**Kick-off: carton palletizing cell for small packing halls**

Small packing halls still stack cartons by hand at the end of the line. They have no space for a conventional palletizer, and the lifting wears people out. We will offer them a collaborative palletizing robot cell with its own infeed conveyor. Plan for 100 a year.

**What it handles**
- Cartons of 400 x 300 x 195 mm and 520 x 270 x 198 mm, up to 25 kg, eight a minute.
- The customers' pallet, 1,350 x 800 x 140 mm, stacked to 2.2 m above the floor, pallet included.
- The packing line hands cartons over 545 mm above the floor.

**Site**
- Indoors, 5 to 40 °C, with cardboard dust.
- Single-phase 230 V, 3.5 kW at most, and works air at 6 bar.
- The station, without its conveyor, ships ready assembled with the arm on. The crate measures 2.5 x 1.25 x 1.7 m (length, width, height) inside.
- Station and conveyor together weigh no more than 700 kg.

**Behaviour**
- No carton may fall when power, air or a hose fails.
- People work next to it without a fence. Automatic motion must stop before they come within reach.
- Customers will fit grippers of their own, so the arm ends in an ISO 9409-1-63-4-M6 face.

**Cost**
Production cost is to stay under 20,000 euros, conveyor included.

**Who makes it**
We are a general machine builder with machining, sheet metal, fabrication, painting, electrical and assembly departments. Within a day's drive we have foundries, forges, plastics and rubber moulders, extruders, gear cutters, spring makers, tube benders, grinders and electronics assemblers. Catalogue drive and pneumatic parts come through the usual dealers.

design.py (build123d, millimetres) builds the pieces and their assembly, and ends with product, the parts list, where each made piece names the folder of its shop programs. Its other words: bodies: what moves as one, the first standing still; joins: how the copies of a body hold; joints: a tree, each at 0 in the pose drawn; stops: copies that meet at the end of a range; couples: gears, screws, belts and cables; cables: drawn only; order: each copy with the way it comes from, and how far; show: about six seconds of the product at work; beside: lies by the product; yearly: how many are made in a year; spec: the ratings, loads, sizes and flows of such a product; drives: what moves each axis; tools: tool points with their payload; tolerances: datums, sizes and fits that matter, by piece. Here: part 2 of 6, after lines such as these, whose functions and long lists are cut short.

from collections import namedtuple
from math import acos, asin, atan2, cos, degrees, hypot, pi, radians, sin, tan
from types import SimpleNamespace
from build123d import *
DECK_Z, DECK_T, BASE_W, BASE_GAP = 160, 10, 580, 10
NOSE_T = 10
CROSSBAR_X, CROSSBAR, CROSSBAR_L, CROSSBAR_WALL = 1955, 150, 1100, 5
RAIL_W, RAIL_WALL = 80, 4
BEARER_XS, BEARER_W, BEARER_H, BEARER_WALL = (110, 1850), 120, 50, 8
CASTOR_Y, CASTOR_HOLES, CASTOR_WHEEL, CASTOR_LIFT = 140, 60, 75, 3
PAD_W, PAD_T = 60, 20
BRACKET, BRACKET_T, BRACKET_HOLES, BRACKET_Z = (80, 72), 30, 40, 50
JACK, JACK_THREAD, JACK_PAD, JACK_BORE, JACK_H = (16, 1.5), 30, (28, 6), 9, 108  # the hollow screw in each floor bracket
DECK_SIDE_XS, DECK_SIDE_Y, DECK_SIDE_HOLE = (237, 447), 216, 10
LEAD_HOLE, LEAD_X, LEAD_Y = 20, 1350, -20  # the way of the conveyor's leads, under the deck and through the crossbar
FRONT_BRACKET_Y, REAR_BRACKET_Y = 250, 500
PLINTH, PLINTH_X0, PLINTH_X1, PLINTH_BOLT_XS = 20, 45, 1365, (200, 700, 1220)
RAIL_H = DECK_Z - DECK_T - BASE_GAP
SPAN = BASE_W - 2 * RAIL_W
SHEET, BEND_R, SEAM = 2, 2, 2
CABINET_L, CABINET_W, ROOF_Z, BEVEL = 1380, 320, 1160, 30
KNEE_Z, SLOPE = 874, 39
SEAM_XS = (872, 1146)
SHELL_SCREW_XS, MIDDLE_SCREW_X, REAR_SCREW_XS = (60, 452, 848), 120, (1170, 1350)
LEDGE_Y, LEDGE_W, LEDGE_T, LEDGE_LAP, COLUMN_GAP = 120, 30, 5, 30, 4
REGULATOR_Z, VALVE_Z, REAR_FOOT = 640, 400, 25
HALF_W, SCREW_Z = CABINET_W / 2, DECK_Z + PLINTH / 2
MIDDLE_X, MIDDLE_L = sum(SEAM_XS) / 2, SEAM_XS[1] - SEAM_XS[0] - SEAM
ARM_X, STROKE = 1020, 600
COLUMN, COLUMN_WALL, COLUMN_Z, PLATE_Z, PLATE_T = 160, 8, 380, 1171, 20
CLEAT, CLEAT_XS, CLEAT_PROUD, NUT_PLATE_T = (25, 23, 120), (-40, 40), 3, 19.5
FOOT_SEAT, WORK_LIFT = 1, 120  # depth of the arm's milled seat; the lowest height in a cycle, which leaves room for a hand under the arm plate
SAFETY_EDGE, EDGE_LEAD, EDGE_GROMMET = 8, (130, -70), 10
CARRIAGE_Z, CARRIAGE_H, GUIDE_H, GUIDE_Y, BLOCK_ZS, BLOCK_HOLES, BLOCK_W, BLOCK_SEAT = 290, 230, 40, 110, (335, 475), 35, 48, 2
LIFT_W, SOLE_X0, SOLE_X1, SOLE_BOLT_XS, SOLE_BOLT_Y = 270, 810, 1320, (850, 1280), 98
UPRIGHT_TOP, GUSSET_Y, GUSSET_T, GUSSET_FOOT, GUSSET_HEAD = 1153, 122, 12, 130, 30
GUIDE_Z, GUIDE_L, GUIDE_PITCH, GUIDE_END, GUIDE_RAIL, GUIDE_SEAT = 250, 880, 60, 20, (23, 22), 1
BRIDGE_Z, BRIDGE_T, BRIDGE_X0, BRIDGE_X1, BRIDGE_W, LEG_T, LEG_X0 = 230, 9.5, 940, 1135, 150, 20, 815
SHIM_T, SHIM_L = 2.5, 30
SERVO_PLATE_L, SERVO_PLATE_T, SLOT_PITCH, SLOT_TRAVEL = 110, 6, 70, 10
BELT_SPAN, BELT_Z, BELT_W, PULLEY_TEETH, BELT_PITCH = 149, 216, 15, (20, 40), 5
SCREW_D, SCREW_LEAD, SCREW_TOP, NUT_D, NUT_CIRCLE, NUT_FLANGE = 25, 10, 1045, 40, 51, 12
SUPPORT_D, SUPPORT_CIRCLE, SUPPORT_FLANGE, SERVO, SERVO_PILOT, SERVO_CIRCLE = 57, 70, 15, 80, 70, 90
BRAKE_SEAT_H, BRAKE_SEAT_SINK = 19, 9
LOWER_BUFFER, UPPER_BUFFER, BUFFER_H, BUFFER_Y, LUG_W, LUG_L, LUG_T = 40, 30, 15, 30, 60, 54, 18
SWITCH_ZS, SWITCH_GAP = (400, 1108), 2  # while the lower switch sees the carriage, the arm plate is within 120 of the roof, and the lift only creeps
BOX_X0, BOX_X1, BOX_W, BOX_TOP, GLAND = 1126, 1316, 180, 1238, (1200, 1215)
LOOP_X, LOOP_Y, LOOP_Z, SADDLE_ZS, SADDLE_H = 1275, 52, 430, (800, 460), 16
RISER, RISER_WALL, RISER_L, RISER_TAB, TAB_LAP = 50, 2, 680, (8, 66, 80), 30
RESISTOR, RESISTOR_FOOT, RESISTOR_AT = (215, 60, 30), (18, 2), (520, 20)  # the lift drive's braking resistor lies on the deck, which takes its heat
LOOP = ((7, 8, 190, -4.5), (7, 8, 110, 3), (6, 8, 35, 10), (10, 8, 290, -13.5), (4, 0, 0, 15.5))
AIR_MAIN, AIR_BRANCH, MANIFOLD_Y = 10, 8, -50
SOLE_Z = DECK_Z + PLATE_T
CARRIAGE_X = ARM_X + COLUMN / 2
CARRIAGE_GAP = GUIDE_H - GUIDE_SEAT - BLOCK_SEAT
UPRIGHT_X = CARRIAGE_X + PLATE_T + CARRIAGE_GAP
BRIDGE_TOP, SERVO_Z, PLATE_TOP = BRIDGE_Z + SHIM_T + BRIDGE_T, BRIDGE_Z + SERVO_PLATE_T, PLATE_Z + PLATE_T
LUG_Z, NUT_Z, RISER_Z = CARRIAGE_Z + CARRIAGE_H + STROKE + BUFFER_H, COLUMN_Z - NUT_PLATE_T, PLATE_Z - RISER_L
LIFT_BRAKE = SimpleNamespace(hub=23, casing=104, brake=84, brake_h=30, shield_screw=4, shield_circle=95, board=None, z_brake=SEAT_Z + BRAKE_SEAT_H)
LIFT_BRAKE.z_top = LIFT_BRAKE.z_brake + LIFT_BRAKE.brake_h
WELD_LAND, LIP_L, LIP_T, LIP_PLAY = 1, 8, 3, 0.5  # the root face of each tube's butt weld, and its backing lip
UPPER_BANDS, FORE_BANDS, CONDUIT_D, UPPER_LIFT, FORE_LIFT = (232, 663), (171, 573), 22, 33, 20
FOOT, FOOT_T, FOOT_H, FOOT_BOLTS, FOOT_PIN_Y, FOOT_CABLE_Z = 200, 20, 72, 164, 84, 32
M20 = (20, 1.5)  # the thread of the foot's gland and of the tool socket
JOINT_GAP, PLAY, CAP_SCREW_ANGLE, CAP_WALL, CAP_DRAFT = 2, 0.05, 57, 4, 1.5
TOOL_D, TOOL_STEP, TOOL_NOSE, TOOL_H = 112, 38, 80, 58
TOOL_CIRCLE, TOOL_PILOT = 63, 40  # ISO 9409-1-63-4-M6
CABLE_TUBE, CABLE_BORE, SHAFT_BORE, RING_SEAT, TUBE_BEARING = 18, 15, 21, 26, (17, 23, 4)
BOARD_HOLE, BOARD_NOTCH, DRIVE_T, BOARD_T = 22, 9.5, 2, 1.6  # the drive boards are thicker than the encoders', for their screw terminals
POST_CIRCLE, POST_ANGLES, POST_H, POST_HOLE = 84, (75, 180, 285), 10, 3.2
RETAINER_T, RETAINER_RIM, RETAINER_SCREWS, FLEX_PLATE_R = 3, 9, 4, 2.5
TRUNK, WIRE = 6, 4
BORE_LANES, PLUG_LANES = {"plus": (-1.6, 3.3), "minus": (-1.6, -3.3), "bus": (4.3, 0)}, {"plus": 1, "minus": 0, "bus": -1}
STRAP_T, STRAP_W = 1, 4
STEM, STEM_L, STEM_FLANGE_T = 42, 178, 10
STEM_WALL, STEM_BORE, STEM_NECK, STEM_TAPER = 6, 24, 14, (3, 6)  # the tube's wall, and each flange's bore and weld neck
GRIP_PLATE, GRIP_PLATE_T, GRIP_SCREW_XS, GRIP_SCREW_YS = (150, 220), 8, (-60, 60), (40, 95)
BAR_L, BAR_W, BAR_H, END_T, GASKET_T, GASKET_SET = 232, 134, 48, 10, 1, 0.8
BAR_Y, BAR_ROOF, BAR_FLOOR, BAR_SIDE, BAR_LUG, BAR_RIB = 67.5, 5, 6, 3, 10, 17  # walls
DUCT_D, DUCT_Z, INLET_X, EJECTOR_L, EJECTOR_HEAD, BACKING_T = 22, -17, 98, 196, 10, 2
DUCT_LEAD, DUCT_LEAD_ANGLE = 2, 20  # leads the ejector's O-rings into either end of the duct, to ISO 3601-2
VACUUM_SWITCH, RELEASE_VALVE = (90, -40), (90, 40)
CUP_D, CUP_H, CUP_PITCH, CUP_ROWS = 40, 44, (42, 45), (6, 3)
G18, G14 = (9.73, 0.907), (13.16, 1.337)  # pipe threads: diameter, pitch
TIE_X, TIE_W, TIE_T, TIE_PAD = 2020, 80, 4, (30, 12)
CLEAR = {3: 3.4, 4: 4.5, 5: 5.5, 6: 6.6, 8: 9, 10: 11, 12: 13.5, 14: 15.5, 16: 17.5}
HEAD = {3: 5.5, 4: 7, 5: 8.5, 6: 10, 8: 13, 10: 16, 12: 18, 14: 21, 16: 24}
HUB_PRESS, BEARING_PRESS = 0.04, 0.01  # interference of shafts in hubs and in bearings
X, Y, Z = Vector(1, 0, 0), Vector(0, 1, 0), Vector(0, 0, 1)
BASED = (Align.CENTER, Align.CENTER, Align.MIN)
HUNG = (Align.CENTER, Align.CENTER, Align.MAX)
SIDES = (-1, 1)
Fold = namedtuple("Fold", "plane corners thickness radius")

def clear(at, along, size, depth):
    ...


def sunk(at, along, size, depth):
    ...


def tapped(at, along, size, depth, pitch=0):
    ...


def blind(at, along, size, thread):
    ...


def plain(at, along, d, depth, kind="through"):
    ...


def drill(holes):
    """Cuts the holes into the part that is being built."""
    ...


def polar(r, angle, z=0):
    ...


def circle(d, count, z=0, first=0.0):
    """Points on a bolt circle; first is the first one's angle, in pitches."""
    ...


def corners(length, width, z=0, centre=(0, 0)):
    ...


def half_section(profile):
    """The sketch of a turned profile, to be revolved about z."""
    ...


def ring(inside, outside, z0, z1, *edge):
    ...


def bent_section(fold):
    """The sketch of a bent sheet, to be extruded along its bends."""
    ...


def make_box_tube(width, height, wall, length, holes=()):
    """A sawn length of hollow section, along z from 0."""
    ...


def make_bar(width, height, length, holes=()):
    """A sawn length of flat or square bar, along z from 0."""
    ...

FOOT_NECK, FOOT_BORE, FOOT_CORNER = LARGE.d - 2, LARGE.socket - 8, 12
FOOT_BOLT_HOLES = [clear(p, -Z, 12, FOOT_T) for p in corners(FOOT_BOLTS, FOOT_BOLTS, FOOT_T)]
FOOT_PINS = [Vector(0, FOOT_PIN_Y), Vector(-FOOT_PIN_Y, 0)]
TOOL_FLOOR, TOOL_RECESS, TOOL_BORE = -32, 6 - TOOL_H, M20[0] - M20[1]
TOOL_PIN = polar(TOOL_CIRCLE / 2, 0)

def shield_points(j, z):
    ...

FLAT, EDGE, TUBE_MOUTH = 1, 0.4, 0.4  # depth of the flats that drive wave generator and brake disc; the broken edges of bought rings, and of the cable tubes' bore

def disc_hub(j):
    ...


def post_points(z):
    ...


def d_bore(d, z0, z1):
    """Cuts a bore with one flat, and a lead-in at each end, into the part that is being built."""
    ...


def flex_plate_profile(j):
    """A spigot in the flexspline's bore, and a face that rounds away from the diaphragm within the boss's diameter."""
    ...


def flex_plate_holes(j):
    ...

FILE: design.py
def make_flex_plate(j):
    """The clamp plate under the flexspline's screws, which keeps their heads off the diaphragm."""
    *spigot, (_, floor), (rim, _), rear, bore = flex_plate_profile(j)
    with BuildPart() as plate:
        revolve(half_section([*spigot, (rim, floor), rear, bore]), Axis.Z)
        fillet([e for e in plate.edges().filter_by(GeomType.CIRCLE) if abs(e.radius - rim) + abs(e.arc_center.Z - floor) < 0.01], FLEX_PLATE_R)
        drill(flex_plate_holes(j))
    return plate.part


def make_crossed_roller_ring(j, side):
    """The inner (-1) or the outer (1) ring of a catalogue bearing, with the V for its rollers."""
    r, z, face = sum(j.race[:2]) / 4 + side * 0.05, j.z_race + j.race_w / 2, j.race[side > 0] / 2
    with BuildPart() as race:
        revolve(half_section([(face, j.z_clamp, EDGE), (face, j.z_race, EDGE), (r, j.z_race), (r, z - 3), (r + 3, z), (r, z + 3), (r, j.z_clamp)]), Axis.Z)
    return race.part


def make_wave_generator(j):
    with BuildPart() as cam:
        rim = j.gear / 2 - 1.1
        revolve(ring(0, j.hub + 8, j.z_cam, j.z_hub), Axis.Z)
        revolve(half_section([(0, j.z_disc), (rim, j.z_disc), (rim, j.z_rim), (rim - 9, j.z_rim), (rim - 9, j.z_disc + 5), (0, j.z_disc + 5)]), Axis.Z)
        d_bore(j.hub, j.z_cam, j.z_hub)
    return cam.part


def make_stator(j):
    with BuildPart() as stator:
        revolve(ring(j.rotor + 1, j.stator, j.z_stator, j.z_stator + j.stack, EDGE), Axis.Z)
        revolve(ring(j.rotor + 3, j.stator - 8, j.z_stator - 4, j.z_shield - 4), Axis.Z)
    return stator.part


def make_rotor(j):
    with BuildPart() as rotor:
        revolve(ring(j.rotor_seat, j.rotor, j.z_stator, j.z_stator + j.stack, EDGE), Axis.Z)
    return rotor.part


def make_bearing_ring(size, outer):
    """One ring of a sealed ball bearing; the outer one carries balls and seals."""
    bore, outside, width = size
    a, b = bore / 2 + 0.15 * (outside - bore), outside / 2 - 0.15 * (outside - bore)
    groove, edge = 0.06 * (outside - bore), min(EDGE, 0.03 * (outside - bore))
    track = [(a, 0.75 * width), (a - groove, 0.6 * width), (a - groove, 0.4 * width), (a, 0.25 * width)]
    with BuildPart() as race:
        if outer:
            balls = [(r + 0.03, z) for r, z in [(a, width - 0.5), *track, (a, 0.5)]]
            revolve(half_section([(b, 0), (outside / 2, 0, edge), (outside / 2, width, edge), (b, width), (b, width - 0.5), *balls, (b, 0.5)]), Axis.Z)
        else:
            revolve(half_section([(a, 0), (bore / 2, 0, edge), (bore / 2, width, edge), (a, width), *track]), Axis.Z)
    return race.part


def make_wave_spring(size):
    """2.5 high when free, and drawn as a flat ring of its fitted height"""
    with BuildPart() as spring:
        revolve(ring(size[1] - 5, size[1] - 0.5, 0, 1), Axis.Z)
    return spring.part


BRAKE_FLANGE, BRAKE_SCREW_L, CARRIER_SCREW_L = 6, 20, 30


def brake_posts(j):
    return [blind(p, -Z, 3, 6) for p in post_points(j.z_top) if j.board]


def make_brake(j):
    """Magnet, armature and pressure plate of a spring-applied brake, with the room for its disc."""
    with BuildPart() as brake:
        revolve(ring(j.hub + 9, j.casing, j.z_brake, j.z_brake + BRAKE_FLANGE), Axis.Z)
        revolve(ring(j.hub + 9, j.brake, j.z_brake, j.z_top), Axis.Z)
        revolve(ring(j.hub, j.brake - 20, j.z_brake + 2.9, j.z_brake + 7.1), Axis.Z, mode=Mode.SUBTRACT)
        with Locations(shield_points(j, j.z_brake + BRAKE_FLANGE)):
            Cylinder(HEAD[j.shield_screw] / 2 + 1.5, j.brake_h, align=BASED, mode=Mode.SUBTRACT)
        drill([clear(p, Z, j.shield_screw, BRAKE_FLANGE) for p in shield_points(j, j.z_brake)] + brake_posts(j))
    return brake.part


def make_brake_disc(j):
    """Its hub is pressed against the shaft's shoulder."""
    hub = disc_hub(j)
    with BuildPart() as disc:
        revolve(ring(0, j.hub + 7, *hub), Axis.Z)
        revolve(ring(0, j.brake - 23, j.z_brake + 3, j.z_brake + 7), Axis.Z)
        d_bore(j.hub, *hub)
    return disc.part


def make_seal(j):
    """The case is 0.2 tight in its bore; the sprung lip is drawn as pressed."""
    with BuildPart() as seal:
        lip, case, depth = j.track / 2, j.bore / 2 + 0.1, j.web - 1.5
        revolve(half_section([(lip + 0.5, 1), (case, 1), (case, depth), (case - 1.5, depth), (case - 1.5, 2.5), (lip + 2, 2.5), (lip + 2, depth), (lip - 0.04, depth - 1)]), Axis.Z)
    return seal.part


RING_D, RING_H, RING_HUB = 49, 5, BOARD_T + 5
RING_BORES = [tapped((RING_D / 2, 0, RING_HUB + RING_H / 2), -X, 3, (RING_D - TUBE_BEARING[0]) / 2)]


def make_motor_ring():
    with BuildPart() as track:
        revolve(ring(RING_SEAT, RING_D, 0, POST_H - 4, EDGE), Axis.Z)
    return track.part


def make_output_ring():
    """Its hub stands on the inner ring of the cable tube's bearing, which sets the air gap; a set screw holds it, so that it comes off again."""
    bore, top = TUBE_BEARING[0] / 2 + 0.015, RING_HUB + RING_H
    with BuildPart() as track:
        revolve(half_section([(bore, 0, 0.2), (9.4, 0), (9.4, 1), (12, 1), (12, RING_HUB), (RING_D / 2, RING_HUB, EDGE), (RING_D / 2, top, EDGE), (bore, top)]), Axis.Z)
        drill(RING_BORES)
    return track.part


def make_encoder_head():
    """A board with one read head below it, for the motor's ring, and one above, for the output's."""
    with BuildPart() as head:
        revolve(ring(28, POST_CIRCLE + 7, 0, BOARD_T), Axis.Z)
        with BuildSketch(Plane.XY.offset(-2)):
            with Locations((0, -22)):
                Rectangle(14, 9)
        extrude(amount=BOARD_T + 4)
        with Locations((-20, -30, BOARD_T)):
            Box(10, 6, 4, align=BASED)
        drill([plain(p, Z, POST_HOLE, BOARD_T) for p in post_points(0)])
    return head.part


STANDOFF_STUD = 5.5
STANDOFF_HOLES = [blind((0, 0, POST_H), -Z, 3, 6)]


def make_standoff():
    with BuildPart() as post:
        with BuildSketch():
            RegularPolygon(2.5, 6, major_radius=False)
        extrude(amount=POST_H)
        Cylinder(1.5, STANDOFF_STUD, align=HUNG)
        drill(STANDOFF_HOLES)
    return post.part


def lead_bores(power, z, depth):
    return [plain((*lane, z), -Z, WIRE if lead == "bus" else power, depth) for lead, lane in BORE_LANES.items()]


def make_lead_clamp(power):
    """A slit rubber grommet in the drive board's centre hole. It grips the leads, so that their twist stays out of the lugs, and holds them off the tube's edge."""
    r, top = BOARD_HOLE / 2, DRIVE_T + 1
    with BuildPart() as clamp:
        revolve(half_section([(0, top), (r + 1, top), (r + 1, DRIVE_T), (r, DRIVE_T), (r, 0), (r + 0.7, 0), (r - 0.5, -1.5), (0, -1.5)]), Axis.Z)
        drill(lead_bores(power, top, top + 1.5))
    return clamp.part


def plug_nose(plug, play):
    """The outline of a plug's nose; its one cut corner lets it in one way only."""
    x, y = plug.t / 2 - 1.2 + play, plug.w / 2 - 1.2 + play
    return Face(Wire.make_polygon([(-x, -y), (x, -y), (x, y - 2), (x - 2, y), (-x, y)]))


def make_plug(plug):
    """Ends the lead that comes through a joint or link; it mates at z = 0, and has a waist and a back for its cable tie."""
    with BuildPart() as body:
        Box(plug.t, plug.w, plug.length, align=HUNG)
        with Locations((0, 0, -plug.length / 2)):
            Box(plug.t, plug.w, STRAP_W + 0.5, mode=Mode.SUBTRACT)
            Box(plug.t - 2 * STRAP_T, plug.w - 2 * STRAP_T, STRAP_W + 0.5)
            Box(plug.lift, plug.w / 2, plug.length / 2, align=(Align.MAX, Align.CENTER, Align.CENTER))
        extrude(plug_nose(plug, 0), plug.length / 2, dir=Z)
    return body.part


def make_plug_socket(plug):
    """Its latch lies inside and is left out"""
    with BuildPart() as body:
        Box(plug.t, plug.w, plug.length, align=BASED)
        extrude(plug_nose(plug, 0.1), plug.length / 2 + 0.2, dir=Z, mode=Mode.SUBTRACT)
    return body.part


def make_plug_strap(j):
    """A cable tie round the brake and the waist of the plug that lies on it."""
    with BuildPart() as strap:
        with BuildSketch():
            for grow, mode in ((STRAP_T, Mode.ADD), (0, Mode.SUBTRACT)):
                r, x, y = j.casing / 2 + grow, j.casing / 2 + j.plug.lift + j.plug.t / 2 - STRAP_T + grow, j.plug.w / 2 - STRAP_T + grow
                touch = polar(r, degrees(atan2(y, x) + acos(r / hypot(x, y))))
                with BuildLine(mode=Mode.PRIVATE) as loop:
                    Polyline((touch.X, -touch.Y), (x, -y), (x, y), touch)
                    ThreePointArc(touch, (-r, 0), (touch.X, -touch.Y))
                make_face(loop.edges(), mode=mode)
        extrude(amount=STRAP_W / 2, both=True)
    return strap.part


FOOT_GLAND_L, FOOT_GLAND_THREAD = BOX_X0 - 2 - ARM_X - FOOT_NECK / 2, 12


def make_foot_gland():
    """Seals and grips the three leads in the foot's wall, and reaches to the grommet of the junction box."""
    r = M20[0] / 2
    with BuildPart() as gland:
        revolve(half_section([(0, -FOOT_GLAND_THREAD), (r, -FOOT_GLAND_THREAD, 0.8), (r, -1), (r + 1, 0), (r + 1, FOOT_GLAND_L, 1), (0, FOOT_GLAND_L)]), Axis.Z)
        drill(lead_bores(TRUNK, FOOT_GLAND_L, FOOT_GLAND_L + FOOT_GLAND_THREAD))
    return gland.part


TOOL_SOCKET_L, TOOL_SOCKET_TAIL, TOOL_PLUG_L, M12_THREAD = TOOL_FLOOR - TOOL_RECESS - 1, 8, 30, 8


def make_tool_socket():
    """An M12 socket, screwed into the tool flange from inside; it closes the wrist."""
    with BuildPart() as socket:
        with BuildSketch():
            RegularPolygon(12, 6, major_radius=False)
        extrude(amount=4)
        Cylinder(6, TOOL_SOCKET_TAIL, align=BASED)
        Cylinder(M20[0] / 2, TOOL_SOCKET_L, align=HUNG)
        drill([plain(-Z * TOOL_SOCKET_L, Z, 12, M12_THREAD + 2, "flat")])
    return socket.part


def make_tool_plug():
    with BuildPart() as plug:
        revolve(half_section([(0, M12_THREAD), (6, M12_THREAD, 0.5), (6, 0), (7.5, 0), (7.5, -18), (5, -TOOL_PLUG_L), (0, -TOOL_PLUG_L)]), Axis.Z)
    return plug.part


def make_conduit_band(tube):
    """A worm-drive band with its screw housing and the saddle for the holder."""
    with BuildPart() as band:
        with Locations((tube / 2, 0, 0)):
            Box(10, 14, 16)
        with Locations((0, tube / 2 + 1, 0)):
            Box(18, 8, 12)
        Cylinder(tube / 2 + 0.8, 14)
        Cylinder(tube / 2, 20, mode=Mode.SUBTRACT)
    return band.part


def make_conduit_holder(lift):
    with BuildPart() as holder:
        Cylinder(CONDUIT_D / 2 + 4, 20)
        with Locations((5 - lift, 0, 0)):
            Box(lift - 5, 14, 16, align=(Align.MIN, Align.CENTER, Align.CENTER))
        Cylinder(CONDUIT_D / 2 + 0.5, 20, mode=Mode.SUBTRACT)
    return holder.part


# ---------------------------------------------------------------- gripper

STEM_SEAM, STEM_BEVEL, STEM_LIP = STEM_FLANGE_T + STEM_NECK, STEM_WALL - WELD_LAND, STEM / 2 - STEM_WALL - LIP_PLAY
STEM_FLANGE_PROFILE = [(STEM_BORE / 2, 4), ((TOOL_PILOT - PLAY) / 2, 4, 0.5), ((TOOL_PILOT - PLAY) / 2, 0), (TOOL_NOSE / 2, 0, 0.5), (TOOL_NOSE / 2, -STEM_FLANGE_T, 1),
                       (STEM / 2 + STEM_TAPER[0], -STEM_FLANGE_T), (STEM / 2, -STEM_FLANGE_T - STEM_TAPER[1]), (STEM / 2, STEM_BEVEL - STEM_SEAM), (STEM / 2 - STEM_BEVEL, -STEM_SEAM),
                       (STEM_LIP, -STEM_SEAM), (STEM_LIP, -STEM_SEAM - LIP_L, 1), (STEM_BORE / 2, -STEM_SEAM - LIP_L)][::-1]
STEM_FLANGE_HOLES = [clear(p, -Z, 6, STEM_FLANGE_T) for p in circle(TOOL_CIRCLE, 4, 0, 0.5)] + [plain(TOOL_PIN, -Z, 6.1, 7.5, "blind")]
STEM_FOOT_HOLES = [plain(p, -Z, HEAD[6] + 1, STEM_FLANGE_T) for p in circle(TOOL_CIRCLE, 4, 0, 0.5)] + [tapped(p, -Z, 6, STEM_FLANGE_T) for p in circle(TOOL_CIRCLE, 4)]
STEM_TUBE_L = STEM_L - 2 * STEM_SEAM
STEM_LEAD_Z = STEM_TUBE_L - 35
STEM_GROMMET = 12
STEM_TUBE_HOLES = [plain((STEM / 2, 0, STEM_LEAD_Z), -X, STEM_GROMMET, STEM_WALL + 1.5)]


def make_stem_flange(holes):
    """One at each end of the stem; the upper one's screws and their driver pass through the lower one.

    The neck is bevelled for a TIG butt weld through the tube's whole wall, which is dressed flush; the lip under the weld backs its root.
    """
    with BuildPart() as flange:
        revolve(half_section(STEM_FLANGE_PROFILE), Axis.Z)
        drill(holes)
    return flange.part


GRIP_SCREWS = [Vector(x, s * y) for x in GRIP_SCREW_XS for s in SIDES for y in GRIP_SCREW_YS]
GRIP_PLATE_HOLES = ([clear(p + Z * GRIP_PLATE_T, -Z, 5, GRIP_PLATE_T) for p in GRIP_SCREWS]
                    + [sunk(p, Z, 6, GRIP_PLATE_T) for p in circle(TOOL_CIRCLE, 4)])


def make_gripper_plate():
    with BuildPart() as plate:
        with BuildSketch():
            RectangleRounded(*GRIP_PLATE, 10)
            Circle(TOOL_PILOT / 2 + 0.2, mode=Mode.SUBTRACT)
        extrude(amount=GRIP_PLATE_T)
        drill(GRIP_PLATE_HOLES)
    return plate.part


BAR_SCREWS = [(s * (BAR_W - BAR_LUG) / 2, z) for s in SIDES for z in (-BAR_LUG / 2, BAR_LUG / 2 - BAR_H)]
CUP_POINTS = [Vector((a - (CUP_ROWS[0] - 1) / 2) * CUP_PITCH[0], (b - (CUP_ROWS[1] - 1) / 2) * CUP_PITCH[1], -BAR_H) for a in range(CUP_ROWS[0]) for b in range(CUP_ROWS[1])]
SUCTION_X, RIB_Y = CUP_PITCH[0] / 2, GRIP_SCREW_YS[1] - BAR_Y
END_SCREWS = BAR_SCREWS + [(s * RIB_Y, -BAR_LUG / 2) for s in SIDES]


def bar_chamber():
    """The vacuum chamber, seen along x: under its roof hang a duct for the ejector and two ribs for screws."""
    with BuildSketch() as chamber:
        with Locations((0, -BAR_ROOF)):
            Rectangle(BAR_W - 2 * BAR_SIDE - 2, BAR_H - BAR_ROOF - BAR_FLOOR, align=(Align.CENTER, Align.MAX))
        with Locations(BAR_SCREWS):
            RectangleRounded(BAR_LUG + 1, BAR_LUG + 1, 2, mode=Mode.SUBTRACT)
        with Locations([(s * RIB_Y, 0) for s in SIDES]):
            RectangleRounded(BAR_LUG, 2 * BAR_RIB, 3, mode=Mode.SUBTRACT)
        with Locations((0, DUCT_Z + 7)):
            SlotCenterToCenter(14, DUCT_D + 7, rotation=90, mode=Mode.SUBTRACT)
    return chamber.sketch


def bar_section():
    """The vacuum bar's extrusion."""
    with BuildSketch() as section:
        RectangleRounded(BAR_W, BAR_H, 1.5, align=(Align.CENTER, Align.MAX))
        with Locations([(s * BAR_W / 2, -BAR_H / 2) for s in SIDES]):
            RectangleRounded(3, 12, 1, mode=Mode.SUBTRACT)
        add(bar_chamber(), mode=Mode.SUBTRACT)
        with Locations((0, DUCT_Z)):
            Circle(DUCT_D / 2, mode=Mode.SUBTRACT)
    return section.sketch


BAR_FLOOR_HOLES = [tapped(p, Z, G18[0], BAR_FLOOR, G18[1]) for p in CUP_POINTS] + [plain((SUCTION_X, 0, DUCT_Z - DUCT_D / 2 - 3.5), Z, 6, 4.5)]
BAR_ROOF_HOLES = ([blind((x, s * RIB_Y, 0), -Z, 5, 10) for x in GRIP_SCREW_XS for s in SIDES]
                  + [tapped((INLET_X, 0, 0), -Z, G14[0], 9, G14[1])] + [tapped((*p, 0), -Z, G18[0], BAR_ROOF, G18[1]) for p in (VACUUM_SWITCH, RELEASE_VALVE)])
BAR_END_HOLES = [blind((s * BAR_L / 2, y, z), -s * X, 4, 11) for s in SIDES for y, z in END_SCREWS]
DUCT_MOUTHS = [Plane((s * BAR_L / 2, 0, DUCT_Z), x_dir=Y, z_dir=s * X) for s in SIDES]
DUCT_MOUTH_D = DUCT_D + 2 * DUCT_LEAD * tan(radians(DUCT_LEAD_ANGLE))


def make_vacuum_bar():
    with BuildPart() as bar:
        extrude(Plane.YZ * bar_section(), BAR_L / 2, both=True)
        with Locations(DUCT_MOUTHS):
            Cone(DUCT_D / 2, DUCT_MOUTH_D / 2, DUCT_LEAD, align=HUNG, mode=Mode.SUBTRACT)
        drill(BAR_FLOOR_HOLES + BAR_ROOF_HOLES + BAR_END_HOLES)
    return bar.part


END_HOLES = [clear((y, z, END_T), -Z, 4, END_T) for y, z in END_SCREWS]
EXHAUST_POCKET, EXHAUST_SLOT, EXHAUST_Y = (92, 14, 5), (28, 8), 28


def make_bar_end(exhaust):
    """The plate on a vacuum bar's end; the ejector blows out through the slots of one."""
    with BuildPart() as end:
        with BuildSketch():
            RectangleRounded(BAR_W, BAR_H, 1.5, align=(Align.CENTER, Align.MAX))
            if exhaust:
                with Locations([(s * EXHAUST_Y, DUCT_Z) for s in SIDES]):
                    SlotOverall(*EXHAUST_SLOT, mode=Mode.SUBTRACT)
        extrude(amount=END_T)
        if exhaust:
            with BuildSketch():
                with Locations((0, DUCT_Z)):
                    SlotOverall(*EXHAUST_POCKET[:2])
            extrude(amount=EXHAUST_POCKET[2], mode=Mode.SUBTRACT)
        drill(END_HOLES)
    return end.part


def end_outline():
    """What gasket and backing plate share: the bar's outline, the screws' holes, and the way of the exhaust."""
    with BuildSketch() as outline:
        RectangleRounded(BAR_W, BAR_H, 1.5, align=(Align.CENTER, Align.MAX))
        with Locations((0, DUCT_Z)):
            Circle(EXHAUST_POCKET[1] / 2, mode=Mode.SUBTRACT)
        with Locations(END_SCREWS):
            Circle(CLEAR[4] / 2, mode=Mode.SUBTRACT)
    return outline.sketch


def make_bar_gasket():
    """A frame on the bar's walls; it spans no part of the chamber."""
    with BuildPart() as gasket:
        with BuildSketch():
            add(end_outline())
            add(bar_chamber(), mode=Mode.SUBTRACT)
        extrude(amount=GASKET_T)
    return gasket.part


def make_backing_plate():
    """Walls the chamber off from the exhaust pocket, and squeezes the gasket all round the duct"""
    with BuildPart() as plate:
        extrude(end_outline(), BACKING_T)
    return plate.part


EJECTOR_WAIST, O_RING, O_RING_ROOT = BAR_L / 2 + SUCTION_X, 2, 18.7
O_RING_ZS = [EJECTOR_WAIST + s * 16 for s in SIDES] + [BAR_L - EJECTOR_HEAD / 2]


def make_ejector():
    """A multistage cartridge: silencer at z = 0, suction ports with their non-return flaps at its waist between two O-rings, the nozzle, and its holder.

    The holder's head plugs the duct behind the inlet with a third O-ring, so the air neither reaches the gasket nor pushes on the end plates.
    """
    waist, r, head, end = EJECTOR_WAIST, DUCT_D / 2 - 0.25, BAR_L - EJECTOR_HEAD, BAR_L - 0.2
    with BuildPart() as ejector:
        revolve(half_section([(6, 0), (r, 0), (r, waist - 10), (r - 3, waist - 10), (r - 3, waist + 10), (r, waist + 10), (r, EJECTOR_L, 1), (5, EJECTOR_L), (5, head), (r, head), (r, end, 1),
                              (0, end), (0, head - 3), (3, head - 3), (3, waist + 25), (1.5, waist + 20), (1.5, waist + 15), (3, waist), (6, waist - 60)]), Axis.Z)
        for z in O_RING_ZS:
            revolve(ring(O_RING_ROOT, DUCT_D, z - 0.68 * O_RING, z + 0.68 * O_RING), Axis.Z, mode=Mode.SUBTRACT)
        drill([plain((r, 0, z), -X, 5, DUCT_D) for z in (waist, BAR_L / 2 + INLET_X)])
    return ejector.part


def make_o_ring():
    with BuildPart() as seal:
        Torus((O_RING_ROOT + O_RING) / 2, O_RING / 2)
    return seal.part


def make_suction_cup():
    """A bellows cup on its G1/8 nipple."""
    r = CUP_D / 2
    folds = [(7, -7), (11, -9), (r, -17), (r, -19), (13, -24), (r, -29), (r, -31), (13, -36), (r, 1 - CUP_H), (r, -CUP_H)]
    with BuildPart() as cup:
        revolve(half_section([(2.5, 5.5), (G18[0] / 2, 5.5), (G18[0] / 2, 0), (7, 0), *folds, (r - 2, -CUP_H), (10, -36), (10, -14), (2.5, -10)]), Axis.Z)
    return cup.part


def make_air_fitting():
    with BuildPart() as fitting:
        with BuildSketch():
            RegularPolygon(8.5, 6, major_radius=False)
        extrude(amount=14)
        revolve(ring(0, 15, 14, 22), Axis.Z)
        Cylinder(G14[0] / 2, 7, align=HUNG)
        drill([plain((0, 0, 22), -Z, 8, 29)])
    return fitting.part


def make_vacuum_switch():
    """Screws into a G1/8 port of the suction bar."""
    with BuildPart() as switch:
        with BuildSketch():
            RegularPolygon(7, 6, major_radius=False)
        extrude(amount=18)
        Cylinder(G18[0] / 2, 5, align=HUNG)
    return switch.part


def make_release_valve():
    """Shut without current; it lets air into the chamber to set a carton free."""
    with BuildPart() as valve:
        with BuildSketch():
            RegularPolygon(7, 6, major_radius=False)
        extrude(amount=5)
        revolve(half_section([(0, 5), (7.5, 5), (7.5, 22, 1), (0, 22)]), Axis.Z)
        Cylinder(G18[0] / 2, 5, align=HUNG)
    return valve.part


# ---------------------------------------------------------------- base

SOLE_BOLTS = [Vector(x, s * SOLE_BOLT_Y) for x in SOLE_BOLT_XS for s in SIDES]
PLINTH_Y = HALF_W - SHEET - PLINTH / 2
REAR_FOOT_SCREWS = [Vector(CABINET_L + REAR_FOOT / 2 + 2, s * 100) for s in SIDES]
RESISTOR_SCREWS = [Vector(s * (RESISTOR[0] - RESISTOR_FOOT[0]) / 2, 0) for s in SIDES]
DECK_HOLES = ([tapped(p, -Z, 6, DECK_T) for p in [Vector(x, s * PLINTH_Y) for x in PLINTH_BOLT_XS for s in SIDES] + REAR_FOOT_SCREWS]
              + [tapped(p + RESISTOR_AT, -Z, 5, DECK_T) for p in RESISTOR_SCREWS])


def make_deck():
    with BuildPart() as deck:
        with BuildSketch():
            Rectangle(CROSSBAR_X, BASE_W, align=(Align.MIN, Align.CENTER))
            with Locations(SOLE_BOLTS):
                Circle(CLEAR[16] / 2, mode=Mode.SUBTRACT)
            with Locations([(x, s * DECK_SIDE_Y) for x in DECK_SIDE_XS for s in SIDES]):
                Circle(DECK_SIDE_HOLE / 2, mode=Mode.SUBTRACT)
            with Locations((LEAD_X, LEAD_Y)):
                Circle(LEAD_HOLE / 2, mode=Mode.SUBTRACT)
        extrude(amount=-DECK_T)
        drill(DECK_HOLES)
    return deck.part


def bracket_points(y):
    return [Vector(0, y + p.X, BRACKET_Z + p.Y) for p in corners(BRACKET_HOLES, BRACKET_HOLES)]


NOSE_HOLES = [tapped(p, X, 10, NOSE_T) for s in SIDES for p in bracket_points(s * FRONT_BRACKET_Y)]


def make_nose_plate():
    with BuildPart() as nose:
        with BuildSketch(Plane.YZ):
            with Locations((0, BASE_GAP)):
                Rectangle(BASE_W, DECK_Z - BASE_GAP, align=(Align.CENTER, Align.MIN))
        extrude(amount=NOSE_T)
        drill(NOSE_HOLES)
    return nose.part


BRACKET_BORES = [plain(p + X * BRACKET_T, -X, 17.5, 10.5, "flat") for p in bracket_points(0)] + [clear(p + X * (BRACKET_T - 10.5), -X, 10, BRACKET_T - 10.5) for p in bracket_points(0)]


BRACKET_TOP = BRACKET_Z + BRACKET[1] / 2
JACK_HOLES = [plain((BRACKET_T / 2, 0, BRACKET_TOP), -Z, JACK[0] + 1, BRACKET[1] - JACK_THREAD, "blind"),
              tapped((BRACKET_T / 2, 0, BRACKET_TOP - BRACKET[1]), Z, JACK[0], JACK_THREAD, JACK[1])]


def make_floor_bracket():
    with BuildPart() as bracket:
        with BuildSketch(Plane.YZ):
            with Locations((0, BRACKET_Z)):
                Rectangle(*BRACKET)
        extrude(amount=BRACKET_T)
        drill(BRACKET_BORES + JACK_HOLES)
    return bracket.part


JACK_NECK = JACK_H - 10


def make_jack_screw():
    """Wound from above; an M8 floor anchor passes through it. Wound up, it sets the station on its castors."""
    bore, r, (pad, pad_t) = JACK_BORE / 2, JACK[0] / 2, JACK_PAD
    with BuildPart() as jack:
        revolve(half_section([(bore, 0), (pad / 2, 0, 1), (pad / 2, pad_t, 1), (r, pad_t), (r, JACK_NECK, 0.8), (bore, JACK_NECK)]), Axis.Z)
        with BuildSketch(Plane.XY.offset(JACK_NECK)):
            RegularPolygon(6, 6, major_radius=False)
            Circle(bore, mode=Mode.SUBTRACT)
        extrude(amount=JACK_H - JACK_NECK)
    return jack.part


# Members that run across the base lie along their z; their x points up, their y toward the conveyor.
CROSSBAR_Z = DECK_Z - CROSSBAR / 2
TIE_Z = DECK_Z + TIE_PAD[1]
TIE_BOLTS = [Vector(TIE_X + TIE_PAD[0] / 2, s * TIE_W / 4, TIE_Z) for s in SIDES]
CROSSBAR_HOLES = ([clear((p.Z - CROSSBAR_Z, CROSSBAR / 2, p.Y + CROSSBAR_L / 2), -Y, 10, CROSSBAR_WALL) for s in SIDES for p in bracket_points(s * REAR_BRACKET_Y)]
                  + [plain((35, CROSSBAR / 2, CROSSBAR_L / 2 + s * y), -Y, 14, CROSSBAR_WALL) for s in SIDES for y in (REAR_BRACKET_Y, REAR_BRACKET_Y - 100)]
                  + [plain((0, s * CROSSBAR / 2, CROSSBAR_L / 2 + LEAD_Y), -s * Y, LEAD_HOLE, CROSSBAR_WALL) for s in SIDES])
BEARER_HOLES = [tapped((-BEARER_H / 2, p.X, SPAN / 2 + p.Y), X, 8, BEARER_WALL) for s in SIDES for p in corners(CASTOR_HOLES, CASTOR_HOLES, centre=(0, s * CASTOR_Y))]
PAD_HOLES = [tapped((PAD_T / 2, 0, SPAN / 2 + s * SOLE_BOLT_Y), -X, 16, PAD_T) for s in SIDES]
PANEL_SCREW_XS = [*SHELL_SCREW_XS, MIDDLE_X - MIDDLE_SCREW_X, MIDDLE_X + MIDDLE_SCREW_X, *REAR_SCREW_XS]
PLINTH_HOLES = ([clear((0, PLINTH / 2, x - PLINTH_X0), -Y, 6, PLINTH) for x in PLINTH_BOLT_XS]
                + [tapped((PLINTH / 2, 0, x - PLINTH_X0), -X, 5, PLINTH) for x in PANEL_SCREW_XS])


def make_base_rail():
    return make_box_tube(RAIL_W, RAIL_H, RAIL_WALL, CROSSBAR_X)

def make_crossbar():
    return make_box_tube(CROSSBAR, CROSSBAR, CROSSBAR_WALL, CROSSBAR_L, CROSSBAR_HOLES)


def make_bearer():
    return make_box_tube(BEARER_H, BEARER_W, BEARER_WALL, SPAN, BEARER_HOLES)


def make_pad():
    return make_bar(PAD_T, PAD_W, SPAN, PAD_HOLES)


def make_plinth_bar():
    return make_bar(PLINTH, PLINTH, PLINTH_X1 - PLINTH_X0, PLINTH_HOLES)


CASTOR_H, CASTOR_PLATE = DECK_Z - DECK_T - BEARER_H, 6
CASTOR_BORES = [clear(p, Z, 8, CASTOR_PLATE) for p in corners(CASTOR_HOLES, CASTOR_HOLES, -CASTOR_PLATE)]


def make_castor():
    """A swivel castor; its wheel is just off the floor while the station stands on its jack screws."""
    axle = Vector(25, 0, CASTOR_LIFT + CASTOR_WHEEL / 2 - CASTOR_H)
    with BuildPart() as castor:
        with BuildSketch():
            RectangleRounded(80, 80, 8)
        extrude(amount=-CASTOR_PLATE)
        Cylinder(30, 20, align=HUNG)
        with BuildSketch(Plane.XZ):
            Polygon((-22, -20), (axle.X - 10, axle.Z - 10), (axle.X + 10, axle.Z - 10), (22, -20), align=None)
        extrude(amount=20, both=True)
        with Locations(axle):
            Cylinder(CASTOR_WHEEL / 2, 32, rotation=(90, 0, 0))
        drill(CASTOR_BORES)
    return castor.part


# ---------------------------------------------------------------- lift


def make_sole():
    with BuildPart() as sole:
        with BuildSketch():
            with Locations((SOLE_X0, 0)):
                RectangleRounded(SOLE_X1 - SOLE_X0, LIFT_W, 8, align=(Align.MIN, Align.CENTER))
            with Locations(SOLE_BOLTS):
                Circle(CLEAR[16] / 2, mode=Mode.SUBTRACT)
        extrude(amount=PLATE_T)
    return sole.part


GUIDE_HOLE_ZS = range(GUIDE_END, GUIDE_L, GUIDE_PITCH)
LUG_BOLTS = [Vector(PLATE_T, s * 18, LUG_Z + LUG_T / 2) for s in SIDES]
SADDLE, SADDLE_SCREWS = Vector(UPRIGHT_X + PLATE_T, LOOP_Y, SADDLE_ZS[0]), [Vector(0, s * 26) for s in SIDES]
UPRIGHT_FACE_HOLES = ([tapped((GUIDE_SEAT, s * GUIDE_Y, GUIDE_Z + z), X, 6, PLATE_T - GUIDE_SEAT) for s in SIDES for z in GUIDE_HOLE_ZS]
                      + [clear(p - X * PLATE_T, X, 8, PLATE_T) for p in LUG_BOLTS] + [tapped((0, 0, z), X, 12, PLATE_T, 1) for z in SWITCH_ZS]
                      + [tapped(p + (0, SADDLE.Y, SADDLE.Z), X, 6, PLATE_T) for p in SADDLE_SCREWS])
UPRIGHT_TOP_HOLES = [blind((PLATE_T / 2, s * LEDGE_Y, UPRIGHT_TOP), -Z, 5, 11) for s in SIDES]
GUIDE_SEAT_W = GUIDE_RAIL[0] + 0.2


def make_upright():
    """The plate that carries the lift's rails, in two milled seats."""
    with BuildPart() as upright:
        with BuildSketch(Plane.YZ):
            with Locations((0, SOLE_Z)):
                Rectangle(LIFT_W, UPRIGHT_TOP - SOLE_Z, align=(Align.CENTER, Align.MIN))
        extrude(amount=PLATE_T)
        with Locations([(0, s * GUIDE_Y, SOLE_Z) for s in SIDES]):
            Box(2 * GUIDE_SEAT, GUIDE_SEAT_W, UPRIGHT_TOP - SOLE_Z, align=BASED, mode=Mode.SUBTRACT)
        drill(UPRIGHT_FACE_HOLES + UPRIGHT_TOP_HOLES)
    return upright.part


def make_gusset():
    height = UPRIGHT_TOP - SOLE_Z - 50
    with BuildPart() as gusset:
        with BuildSketch(Plane.XZ):
            Polygon((15, 0), (GUSSET_FOOT, 0), (GUSSET_FOOT, 40), (GUSSET_HEAD, height), (0, height), (0, 15), align=None)
        extrude(amount=GUSSET_T / 2, both=True)
    return gusset.part


BRIDGE_LEG_H, BRIDGE_L, SERVO_X = BRIDGE_Z - SOLE_Z, BRIDGE_X1 - BRIDGE_X0, ARM_X - BELT_SPAN
BRIDGE_BOLTS = corners(BRIDGE_L - 40, BRIDGE_W - LEG_T, BRIDGE_T, ((BRIDGE_X0 + BRIDGE_X1) / 2, 0))
SERVO_SLOTS = corners(SLOT_PITCH, BRIDGE_W - LEG_T, SERVO_PLATE_T)
BRIDGE_LEG_HOLES = [blind((0, BRIDGE_LEG_H / 2, x - LEG_X0), -Y, 8, 17) for x in [p.X for p in BRIDGE_BOLTS[::2]] + [SERVO_X + p.X for p in SERVO_SLOTS[::2]]]
SUPPORT_BOLTS, SERVO_BOLTS, NUT_BOLTS = (circle(d, 4, first=0.5) for d in (SUPPORT_CIRCLE, SERVO_CIRCLE, NUT_CIRCLE))
BUFFER_POINTS = [Vector(CARRIAGE_X + PLATE_T / 2, s * BUFFER_Y) for s in SIDES]
BRIDGE_HOLES = ([clear(p, -Z, 8, BRIDGE_T) for p in BRIDGE_BOLTS] + [tapped(p + Z * BRIDGE_T, -Z, 8, BRIDGE_T) for p in BUFFER_POINTS]
                + [tapped(p + (ARM_X, 0, BRIDGE_T), -Z, 6, BRIDGE_T) for p in SUPPORT_BOLTS])
SERVO_PLATE_HOLES = [tapped(p, Z, 6, SERVO_PLATE_T) for p in SERVO_BOLTS]


def make_bridge_leg():
    return make_bar(LEG_T, BRIDGE_LEG_H, BRIDGE_X1 - LEG_X0, BRIDGE_LEG_HOLES)


def make_bridge():
    """Carries the ball screw's bearing on a ground face; the belt runs under it."""
    with BuildPart() as bridge:
        with BuildSketch():
            with Locations((BRIDGE_X0, 0)):
                RectangleRounded(BRIDGE_L, BRIDGE_W, 6, align=(Align.MIN, Align.CENTER))
            with Locations((ARM_X, 0)):
                Circle(SUPPORT_D / 2 + 0.2, mode=Mode.SUBTRACT)
        extrude(amount=BRIDGE_T)
        drill(BRIDGE_HOLES)
    return bridge.part


def make_bridge_shim():
    """One under each of the bridge's screws. They are peeled, 0.05 a leaf, until a gauge on a rail block finds the screw within 0.1 of parallel over the stroke."""
    with BuildPart() as shim:
        with BuildSketch():
            Rectangle(SHIM_L, LEG_T)
            with Locations((0, LEG_T / 2)):
                SlotCenterToCenter(LEG_T, CLEAR[8], rotation=90, mode=Mode.SUBTRACT)
        extrude(amount=SHIM_T)
    return shim.part


def make_servo_plate():
    """Slides on the bridge legs, to slacken and to tension the belt."""
    with BuildPart() as plate:
        with BuildSketch():
            RectangleRounded(SERVO_PLATE_L, BRIDGE_W + 6, 6)
            Circle(SERVO_PILOT / 2 + 0.2, mode=Mode.SUBTRACT)
            with Locations([(p.X, p.Y) for p in SERVO_SLOTS]):
                SlotCenterToCenter(SLOT_TRAVEL, CLEAR[8], mode=Mode.SUBTRACT)
        extrude(amount=SERVO_PLATE_T)
        drill(SERVO_PLATE_HOLES)
    return plate.part


BRAKE_SEAT_PROFILE = [(SUPPORT_D / 2 + 0.05, 0, 0.5), (LIFT_BRAKE.casing / 2, 0, 0.5), (LIFT_BRAKE.casing / 2, BRAKE_SEAT_H, 0.5), (SUPPORT_D / 2 + 0.05, BRAKE_SEAT_H, 0.5)]
BRAKE_SEAT_BOLTS = [clear(p + Z * (BRAKE_SEAT_H - BRAKE_SEAT_SINK), -Z, 6, BRAKE_SEAT_H - BRAKE_SEAT_SINK) for p in SUPPORT_BOLTS]
BRAKE_SEAT_HOLES = ([plain(p + Z * BRAKE_SEAT_H, -Z, HEAD[6] + 1, BRAKE_SEAT_SINK, "flat") for p in SUPPORT_BOLTS] + BRAKE_SEAT_BOLTS
                    + [blind(p, -Z, LIFT_BRAKE.shield_screw, 12) for p in shield_points(LIFT_BRAKE, BRAKE_SEAT_H)])


def make_brake_seat():
    """Centres on the boss of the screw's bearing, and shares its four screws."""
    with BuildPart() as seat:
        revolve(half_section(BRAKE_SEAT_PROFILE), Axis.Z)
        drill(BRAKE_SEAT_HOLES)
    return seat.part


CLEAT_Y = (COLUMN + CLEAT[0]) / 2
CLEAT_HOLES = [clear((0, CLEAT[1] / 2, CLEAT[2] / 2 + x), -Y, 8, CLEAT[1]) for x in CLEAT_XS]
NUT_PLATE_HOLES = ([tapped(p, Z, 6, NUT_PLATE_T) for p in NUT_BOLTS] + [tapped((x, s * CLEAT_Y), Z, 8, NUT_PLATE_T) for x in CLEAT_XS for s in SIDES]
                   + [plain(p, Z, 10, NUT_PLATE_T) for p in shield_points(LIFT_BRAKE, 0)])


def make_column():
    return make_box_tube(COLUMN, COLUMN, COLUMN_WALL, PLATE_Z - COLUMN_Z - CLEAT_PROUD)


def make_cleat():
    """Stands out below the column's sawn end; its underside is milled after welding, square to the blocks' rebates."""
    return make_bar(*CLEAT, CLEAT_HOLES)


def make_nut_plate():
    """Ground on both faces. The column's cleats stand on it, and it finds the screw's axis before it is tightened; a driver reaches the brake's screws through it."""
    with BuildPart() as plate:
        with BuildSketch():
            RectangleRounded(COLUMN - 2, COLUMN + 2 * CLEAT[0], 6)
            Circle(NUT_D / 2 + 0.3, mode=Mode.SUBTRACT)
        extrude(amount=NUT_PLATE_T)
        drill(NUT_PLATE_HOLES)
    return plate.part


TAB_Z = RISER_Z + TAB_LAP - RISER_TAB[2]
TAB_HOLES = [tapped(p + (-RISER_TAB[0] / 2, 0, SADDLE_ZS[1] - TAB_Z), X, 6, RISER_TAB[0]) for p in SADDLE_SCREWS]
FILLER_X0, FILLER_X1 = SEAM_XS[1] + SEAM, LOOP_X - RISER / 2 - COLUMN_GAP


def make_cable_riser():
    """Takes the leads from the energy chain through the roof to the junction box."""
    return make_box_tube(RISER, RISER, RISER_WALL, RISER_L)


def make_riser_tab():
    return make_bar(*RISER_TAB, TAB_HOLES)


def make_roof_filler():
    """Closes the slot by which the rear roof passes the cable riser."""
    return make_bar(RISER + 2 * COLUMN_GAP - SEAM, 6, FILLER_X1 - FILLER_X0)


CARRIAGE_HOLES = [clear((0, p.X, p.Y), X, 6, PLATE_T) for s in SIDES for z in BLOCK_ZS for p in corners(BLOCK_HOLES, BLOCK_HOLES, centre=(s * GUIDE_Y, z))]


REBATE_Y, HOLD_Y = GUIDE_Y - BLOCK_W / 2 - 0.5, 45
CARRIAGE_HOLD_HOLES = [clear((0, s * HOLD_Y, BLOCK_ZS[0]), X, 10, PLATE_T) for s in SIDES]


def make_carriage_plate():
    """The blocks lie in two rebates, milled after welding; two holes below the column's end hold it on the machine."""
    with BuildPart() as plate:
        with BuildSketch(Plane.YZ):
            with Locations((0, CARRIAGE_Z)):
                RectangleRounded(LIFT_W, CARRIAGE_H, 6, align=(Align.CENTER, Align.MIN))
        extrude(amount=PLATE_T)
        with Locations([(PLATE_T, s * (REBATE_Y + BLOCK_W), CARRIAGE_Z) for s in SIDES]):
            Box(2 * BLOCK_SEAT, 2 * BLOCK_W, CARRIAGE_H, align=BASED, mode=Mode.SUBTRACT)
        drill(CARRIAGE_HOLES + CARRIAGE_HOLD_HOLES)
    return plate.part


TAIL_W, LOOP_HOLE = BOX_W - 2 * SHEET, 32
MANIFOLD_AT, MANIFOLD, MANIFOLD_SCREWS = Vector(LOOP_X, MANIFOLD_Y, PLATE_TOP + SHEET), (20, 44, 38), [Vector(20, s * 12) for s in SIDES]
PIN_DEPTH = 9
TERMINALS_AT = Vector(GLAND[0], 0, PLATE_TOP + SHEET)
TRAY_SCREWS = [Vector(TERMINALS_AT.X - ARM_X, s * 40) for s in SIDES] + [p + (LOOP_X - ARM_X, MANIFOLD_Y) for p in MANIFOLD_SCREWS]
BOX_SCREW_XS = (BOX_X0 + 20, BOX_X1 - 20)
FOOT_SEAT_X, FOOT_SEAT_Z = FOOT / 2 + 2, PLATE_T - FOOT_SEAT
FOOT_SEAT_HOLES = [tapped((h.at.X, h.at.Y, FOOT_SEAT_Z), -Z, 12, FOOT_SEAT_Z) for h in FOOT_BOLT_HOLES] + [plain(p + Z * FOOT_SEAT_Z, -Z, 8, PIN_DEPTH, "reamed") for p in FOOT_PINS]
TAIL_HOLES = ([tapped(p + Z * PLATE_T, -Z, 5, PLATE_T) for p in TRAY_SCREWS] + [plain((*EDGE_LEAD, PLATE_T), -Z, EDGE_GROMMET + 3, PLATE_T)]
              + [blind((x - ARM_X, s * TAIL_W / 2, PLATE_T / 2), -s * Y, 4, 10) for x in BOX_SCREW_XS for s in SIDES])


def plate_outline(inset):
    with BuildSketch() as outline:
        RectangleRounded(FOOT - 2 * inset, FOOT - 2 * inset, FOOT_CORNER - inset)
        Rectangle(BOX_X1 - ARM_X - inset, TAIL_W - 2 * inset, align=(Align.MIN, Align.CENTER))
    return outline.sketch


def make_arm_plate():
    """The foot's seat is milled after welding, and stays bare."""
    with BuildPart() as plate:
        with BuildSketch():
            add(plate_outline(0))
            with Locations((LOOP_X - ARM_X, LOOP_Y)):
                Circle(LOOP_HOLE / 2 + 2, mode=Mode.SUBTRACT)
        extrude(amount=PLATE_T)
        with Locations((FOOT_SEAT_X, 0, FOOT_SEAT_Z)):
            Box(2 * FOOT, 2 * FOOT, PLATE_T, align=(Align.MAX, Align.CENTER, Align.MIN), mode=Mode.SUBTRACT)
        drill(FOOT_SEAT_HOLES + TAIL_HOLES)
    return plate.part


def make_safety_edge():
    """A switching strip all round under the arm plate, with the end piece for its lead. It trips at 50 N and gives 3 mm more; the creeping lift stops in 1."""
    with BuildPart() as edge:
        with BuildSketch():
            add(plate_outline(0))
            add(plate_outline(SAFETY_EDGE), mode=Mode.SUBTRACT)
            with Locations(EDGE_LEAD):
                Rectangle(18, 24)
        extrude(amount=-SAFETY_EDGE)
    return edge.part


LUG_HOLES = [blind((0, p.Y, 0), X, 8, 13) for p in LUG_BOLTS] + [tapped((LUG_L - 16, 0, -LUG_T / 2), Z, 8, LUG_T)]


def make_stop_lug():
    with BuildPart() as lug:
        Box(LUG_L, LUG_W, LUG_T, align=(Align.MIN, Align.CENTER, Align.CENTER))
        drill(LUG_HOLES)
    return lug.part


BOX_H, BOX_L = BOX_TOP - PLATE_TOP, BOX_X1 - BOX_X0
BOX_TRAY = Fold(Plane.XZ, [(0, BOX_H - SHEET - 0.5), (0, 0), (BOX_L, 0), (BOX_L, BOX_H - SHEET - 0.5)], SHEET, BEND_R)
BOX_COVER = Fold(Plane.YZ, [(BOX_W / 2, 2 - PLATE_T), (BOX_W / 2, BOX_H), (-BOX_W / 2, BOX_H), (-BOX_W / 2, 2 - PLATE_T)], SHEET, BEND_R)
BOX_COVER_HOLES = [clear((x - BOX_X0, s * BOX_W / 2, -PLATE_T / 2), -s * Y, 4, SHEET) for x in BOX_SCREW_XS for s in SIDES]
GLAND_D, TRAY_GROMMET = 32, 20


def make_box_tray():
    with BuildPart() as tray:
        extrude(bent_section(BOX_TRAY), TAIL_W / 2 - BEND_R, both=True)
        drill([clear(p + X * (ARM_X - BOX_X0), Z, 5, SHEET) for p in TRAY_SCREWS]
              + [plain((LOOP_X - BOX_X0, LOOP_Y, 0), Z, LOOP_HOLE, SHEET), plain((0, 0, FOOT_CABLE_Z - FOOT_SEAT), X, TRAY_GROMMET, SHEET),
                 plain(Vector(EDGE_LEAD) + X * (ARM_X - BOX_X0), Z, EDGE_GROMMET, SHEET)])
    return tray.part


def make_box_cover():
    with BuildPart() as cover:
        extrude(bent_section(BOX_COVER), BOX_L, dir=X)
        drill(BOX_COVER_HOLES + [plain((GLAND[0] - BOX_X0, -BOX_W / 2, GLAND[1] - PLATE_TOP), Y, GLAND_D + 0.4, SHEET)])
    return cover.part


def make_guide_rail():
    """A size 25 profile rail along z, with its sole at x = 0."""
    width, height = GUIDE_RAIL
    with BuildPart() as rail:
        with BuildSketch():
            Rectangle(height, width, align=(Align.MAX, Align.CENTER))
            with Locations([(-10, s * width / 2) for s in SIDES]):
                Rectangle(7, 6, mode=Mode.SUBTRACT)
        extrude(amount=GUIDE_L)
        drill([plain((-height, 0, z), X, 11, 9, "flat") for z in GUIDE_HOLE_ZS] + [plain((-height, 0, z), X, 7, height) for z in GUIDE_HOLE_ZS])
    return rail.part


BLOCK_BORES = [blind((-GUIDE_H, p.X, p.Y), X, 6, 8) for p in corners(BLOCK_HOLES, BLOCK_HOLES)]


def make_guide_block():
    width, height = GUIDE_RAIL
    with BuildPart() as block:
        with BuildSketch():
            with Locations((-5.5, 0)):
                Rectangle(GUIDE_H - 5.5, BLOCK_W, align=(Align.MAX, Align.CENTER))
            Rectangle(height + 0.05, width + 0.1, align=(Align.MAX, Align.CENTER), mode=Mode.SUBTRACT)
            with Locations([(-10, s * (width / 2 + 0.05)) for s in SIDES]):
                Rectangle(6.9, 6)
        extrude(amount=42, both=True)
        drill(BLOCK_BORES)
    return block.part


JOURNAL, PULLEY_BORES, PULLEY_W = 20, (19, 15), BELT_W + 5
PULLEY_DS = [teeth * BELT_PITCH / pi - 1.14 for teeth in PULLEY_TEETH]
PULLEY_HUB, PULLEY_HUB_L, PULLEY_PLAY, SET_SCREW_L = 30, 10, 0.02, 6
STUB_L = PULLEY_W + PULLEY_HUB_L


def pulley_bores(k):
    """The set screw's hole, over the shaft's flat."""
    return [tapped((PULLEY_HUB / 2, 0, -(PULLEY_W + PULLEY_HUB_L) / 2), -X, 5, (PULLEY_HUB - PULLEY_BORES[k]) / 2 + FLAT)]


def make_ball_screw():
    """Its end is turned for the brake's disc, the bearing and the pulley; disc and pulley sit on flats."""
    end, journal, seat = (PULLEY_BORES[1] - PULLEY_PLAY) / 2, (JOURNAL + BEARING_PRESS) / 2, (LIFT_BRAKE.hub + HUB_PRESS) / 2
    top, shoulder, collar = BELT_Z + PULLEY_W / 2, BRIDGE_TOP + 32, disc_hub(LIFT_BRAKE)[1]
    with BuildPart() as screw:
        revolve(half_section([(0, top - STUB_L), (end, top - STUB_L, 1), (end, top), (journal, top), (journal, shoulder), (seat, shoulder, 0.3), (seat, collar), (SCREW_D / 2, collar),
                              (SCREW_D / 2, SCREW_TOP, 2), (0, SCREW_TOP)]), Axis.Z)
        with Locations((PULLEY_BORES[1] / 2, 0, top)):
            Box(2 * (FLAT + PULLEY_PLAY), 20, STUB_L, align=HUNG, mode=Mode.SUBTRACT)
        with Locations((LIFT_BRAKE.hub / 2, 0, shoulder)):
            Box(2 * FLAT, 20, collar - shoulder, align=BASED, mode=Mode.SUBTRACT)
    return screw.part


def make_ball_nut():
    with BuildPart() as nut:
        revolve(ring(SCREW_D + 0.1, 62, -NUT_FLANGE, 0), Axis.Z)
        revolve(ring(SCREW_D + 0.1, NUT_D, 0, 58), Axis.Z)
        drill([clear(p, -Z, 6, NUT_FLANGE) for p in NUT_BOLTS])
    return nut.part


def make_support_housing():
    """A flanged unit with two angular contact bearings."""
    with BuildPart() as housing:
        with BuildSketch():
            RectangleRounded(68, 68, 10)
        extrude(amount=SUPPORT_FLANGE)
        with Locations((0, 0, -10)):
            Cylinder(SUPPORT_D / 2, 40, align=BASED)
        revolve(half_section([(0, -10), (16.05, -10), (16.05, -0.05), (19.05, -0.05), (19.05, 20.05), (16.05, 20.05), (16.05, 30), (0, 30)]), Axis.Z, mode=Mode.SUBTRACT)
        drill([clear(p, Z, 6, SUPPORT_FLANGE) for p in SUPPORT_BOLTS])
    return housing.part


def make_support_ring():
    with BuildPart() as inner:
        revolve(ring(JOURNAL, 32, -16, 32), Axis.Z)
        revolve(ring(JOURNAL, 38, 0, 20), Axis.Z)
    return inner.part


def make_servo():
    with BuildPart() as servo:
        with BuildSketch():
            RectangleRounded(SERVO, SERVO, 6)
        extrude(amount=150)
        with Locations([p * 1.1 + Z * 8 for p in SERVO_BOLTS]):
            Box(20, 20, 150, align=BASED, mode=Mode.SUBTRACT)
        revolve(ring(0, 66, 150, 178), Axis.Z)
        Cylinder(SERVO_PILOT / 2, 3, align=HUNG)
        with Locations((-SERVO / 2, 0, 125)):
            Box(30, 30, 40)
        drill([clear(p, Z, 6, 8) for p in SERVO_BOLTS] + [plain((0, 0, -3), Z, PULLEY_BORES[0] + 0.1, 33, "flat")])
    return servo.part


def make_servo_shaft():
    top = BELT_Z + PULLEY_W / 2 - SERVO_Z
    with BuildPart() as shaft:
        revolve(ring(0, PULLEY_BORES[0] - PULLEY_PLAY, top - STUB_L, 29.9), Axis.Z)
        with Locations((PULLEY_BORES[0] / 2, 0, top)):
            Box(2 * (FLAT + PULLEY_PLAY), 20, STUB_L, align=HUNG, mode=Mode.SUBTRACT)
    return shaft.part


def make_pulley(k):
    """HTD 5M pulley; the small one has flanges."""
    # Pulleys and belt mesh by their teeth, and are drawn smooth at the tip diameter
    with BuildPart() as pulley:
        Cylinder(PULLEY_DS[k] / 2, PULLEY_W)
        for s in SIDES * (k == 0):
            with Locations((0, 0, s * (PULLEY_W / 2 - 0.75))):
                Cylinder(PULLEY_DS[k] / 2 + 3, 1.5)
        with Locations((0, 0, -PULLEY_W / 2)):
            Cylinder(PULLEY_HUB / 2, PULLEY_HUB_L, align=HUNG)
        d_bore(PULLEY_BORES[k], -PULLEY_W / 2 - PULLEY_HUB_L, PULLEY_W / 2)
        drill(pulley_bores(k))
    return pulley.part


def make_timing_belt():
    with BuildPart() as belt:
        with BuildSketch():
            for back, mode in ((2, Mode.ADD), (0, Mode.SUBTRACT)):
                small, large = (d / 2 + back for d in PULLEY_DS)
                lean = (large - small) / BELT_SPAN
                touch = Vector(-lean, (1 - lean**2) ** 0.5)
                a, b = touch * small - X * BELT_SPAN, touch * large
                with BuildLine(mode=Mode.PRIVATE) as run:
                    Line(a, b)
                    ThreePointArc(b, (large, 0), (b.X, -b.Y))
                    Line((b.X, -b.Y), (a.X, -a.Y))
                    ThreePointArc((a.X, -a.Y), (-BELT_SPAN - small, 0), a)
                make_face(run.edges(), mode=mode)
        extrude(amount=BELT_W / 2, both=True)
    return belt.part


def make_buffer(d, height):
    with BuildPart() as buffer:
        revolve(half_section([(0, -11), (4, -11), (4, 0), (d / 2, 0), (d / 2, height, 2), (0, height)]), Axis.Z)
    return buffer.part


def make_braking_resistor():
    """Takes what the servo feeds back while the column, which has no counterweight, comes down."""
    (length, width, height), (foot, foot_t) = RESISTOR, RESISTOR_FOOT
    with BuildPart() as resistor:
        Box(length, width, foot_t, align=BASED)
        Box(length - 2 * foot, width, height, align=BASED)
        drill([clear(p, Z, 5, foot_t) for p in RESISTOR_SCREWS])
    return resistor.part


def make_cable_saddle():
    """An end bracket of the energy chain; it grips the arm's leads and its air tube side by side."""
    with BuildPart() as saddle:
        Box(20, RISER_TAB[1], SADDLE_H, align=BASED)
        drill([plain((-10, -lane, SADDLE_H / 2), X, d, 20) for d, *_, lane in LOOP] + [clear(p, Z, 6, SADDLE_H) for p in SADDLE_SCREWS])
    return saddle.part


SWITCH_REACH = CARRIAGE_GAP - SWITCH_GAP


def make_limit_switch():
    """An M12 proximity switch that senses the carriage from 2 mm; its lock nut at z = 0 sets the gap."""
    with BuildPart() as switch:
        revolve(ring(0, 12, -PLATE_T - SWITCH_REACH, 14), Axis.Z)
        with BuildSketch():
            RegularPolygon(8.5, 6, major_radius=False)
        extrude(amount=4)
    return switch.part


# ---------------------------------------------------------------- cabinet

SHELL_X1, UNDER_ROOF, RISE_PER_X = SEAM_XS[0] - SEAM / 2, ROOF_Z - SHEET, tan(radians(SLOPE))
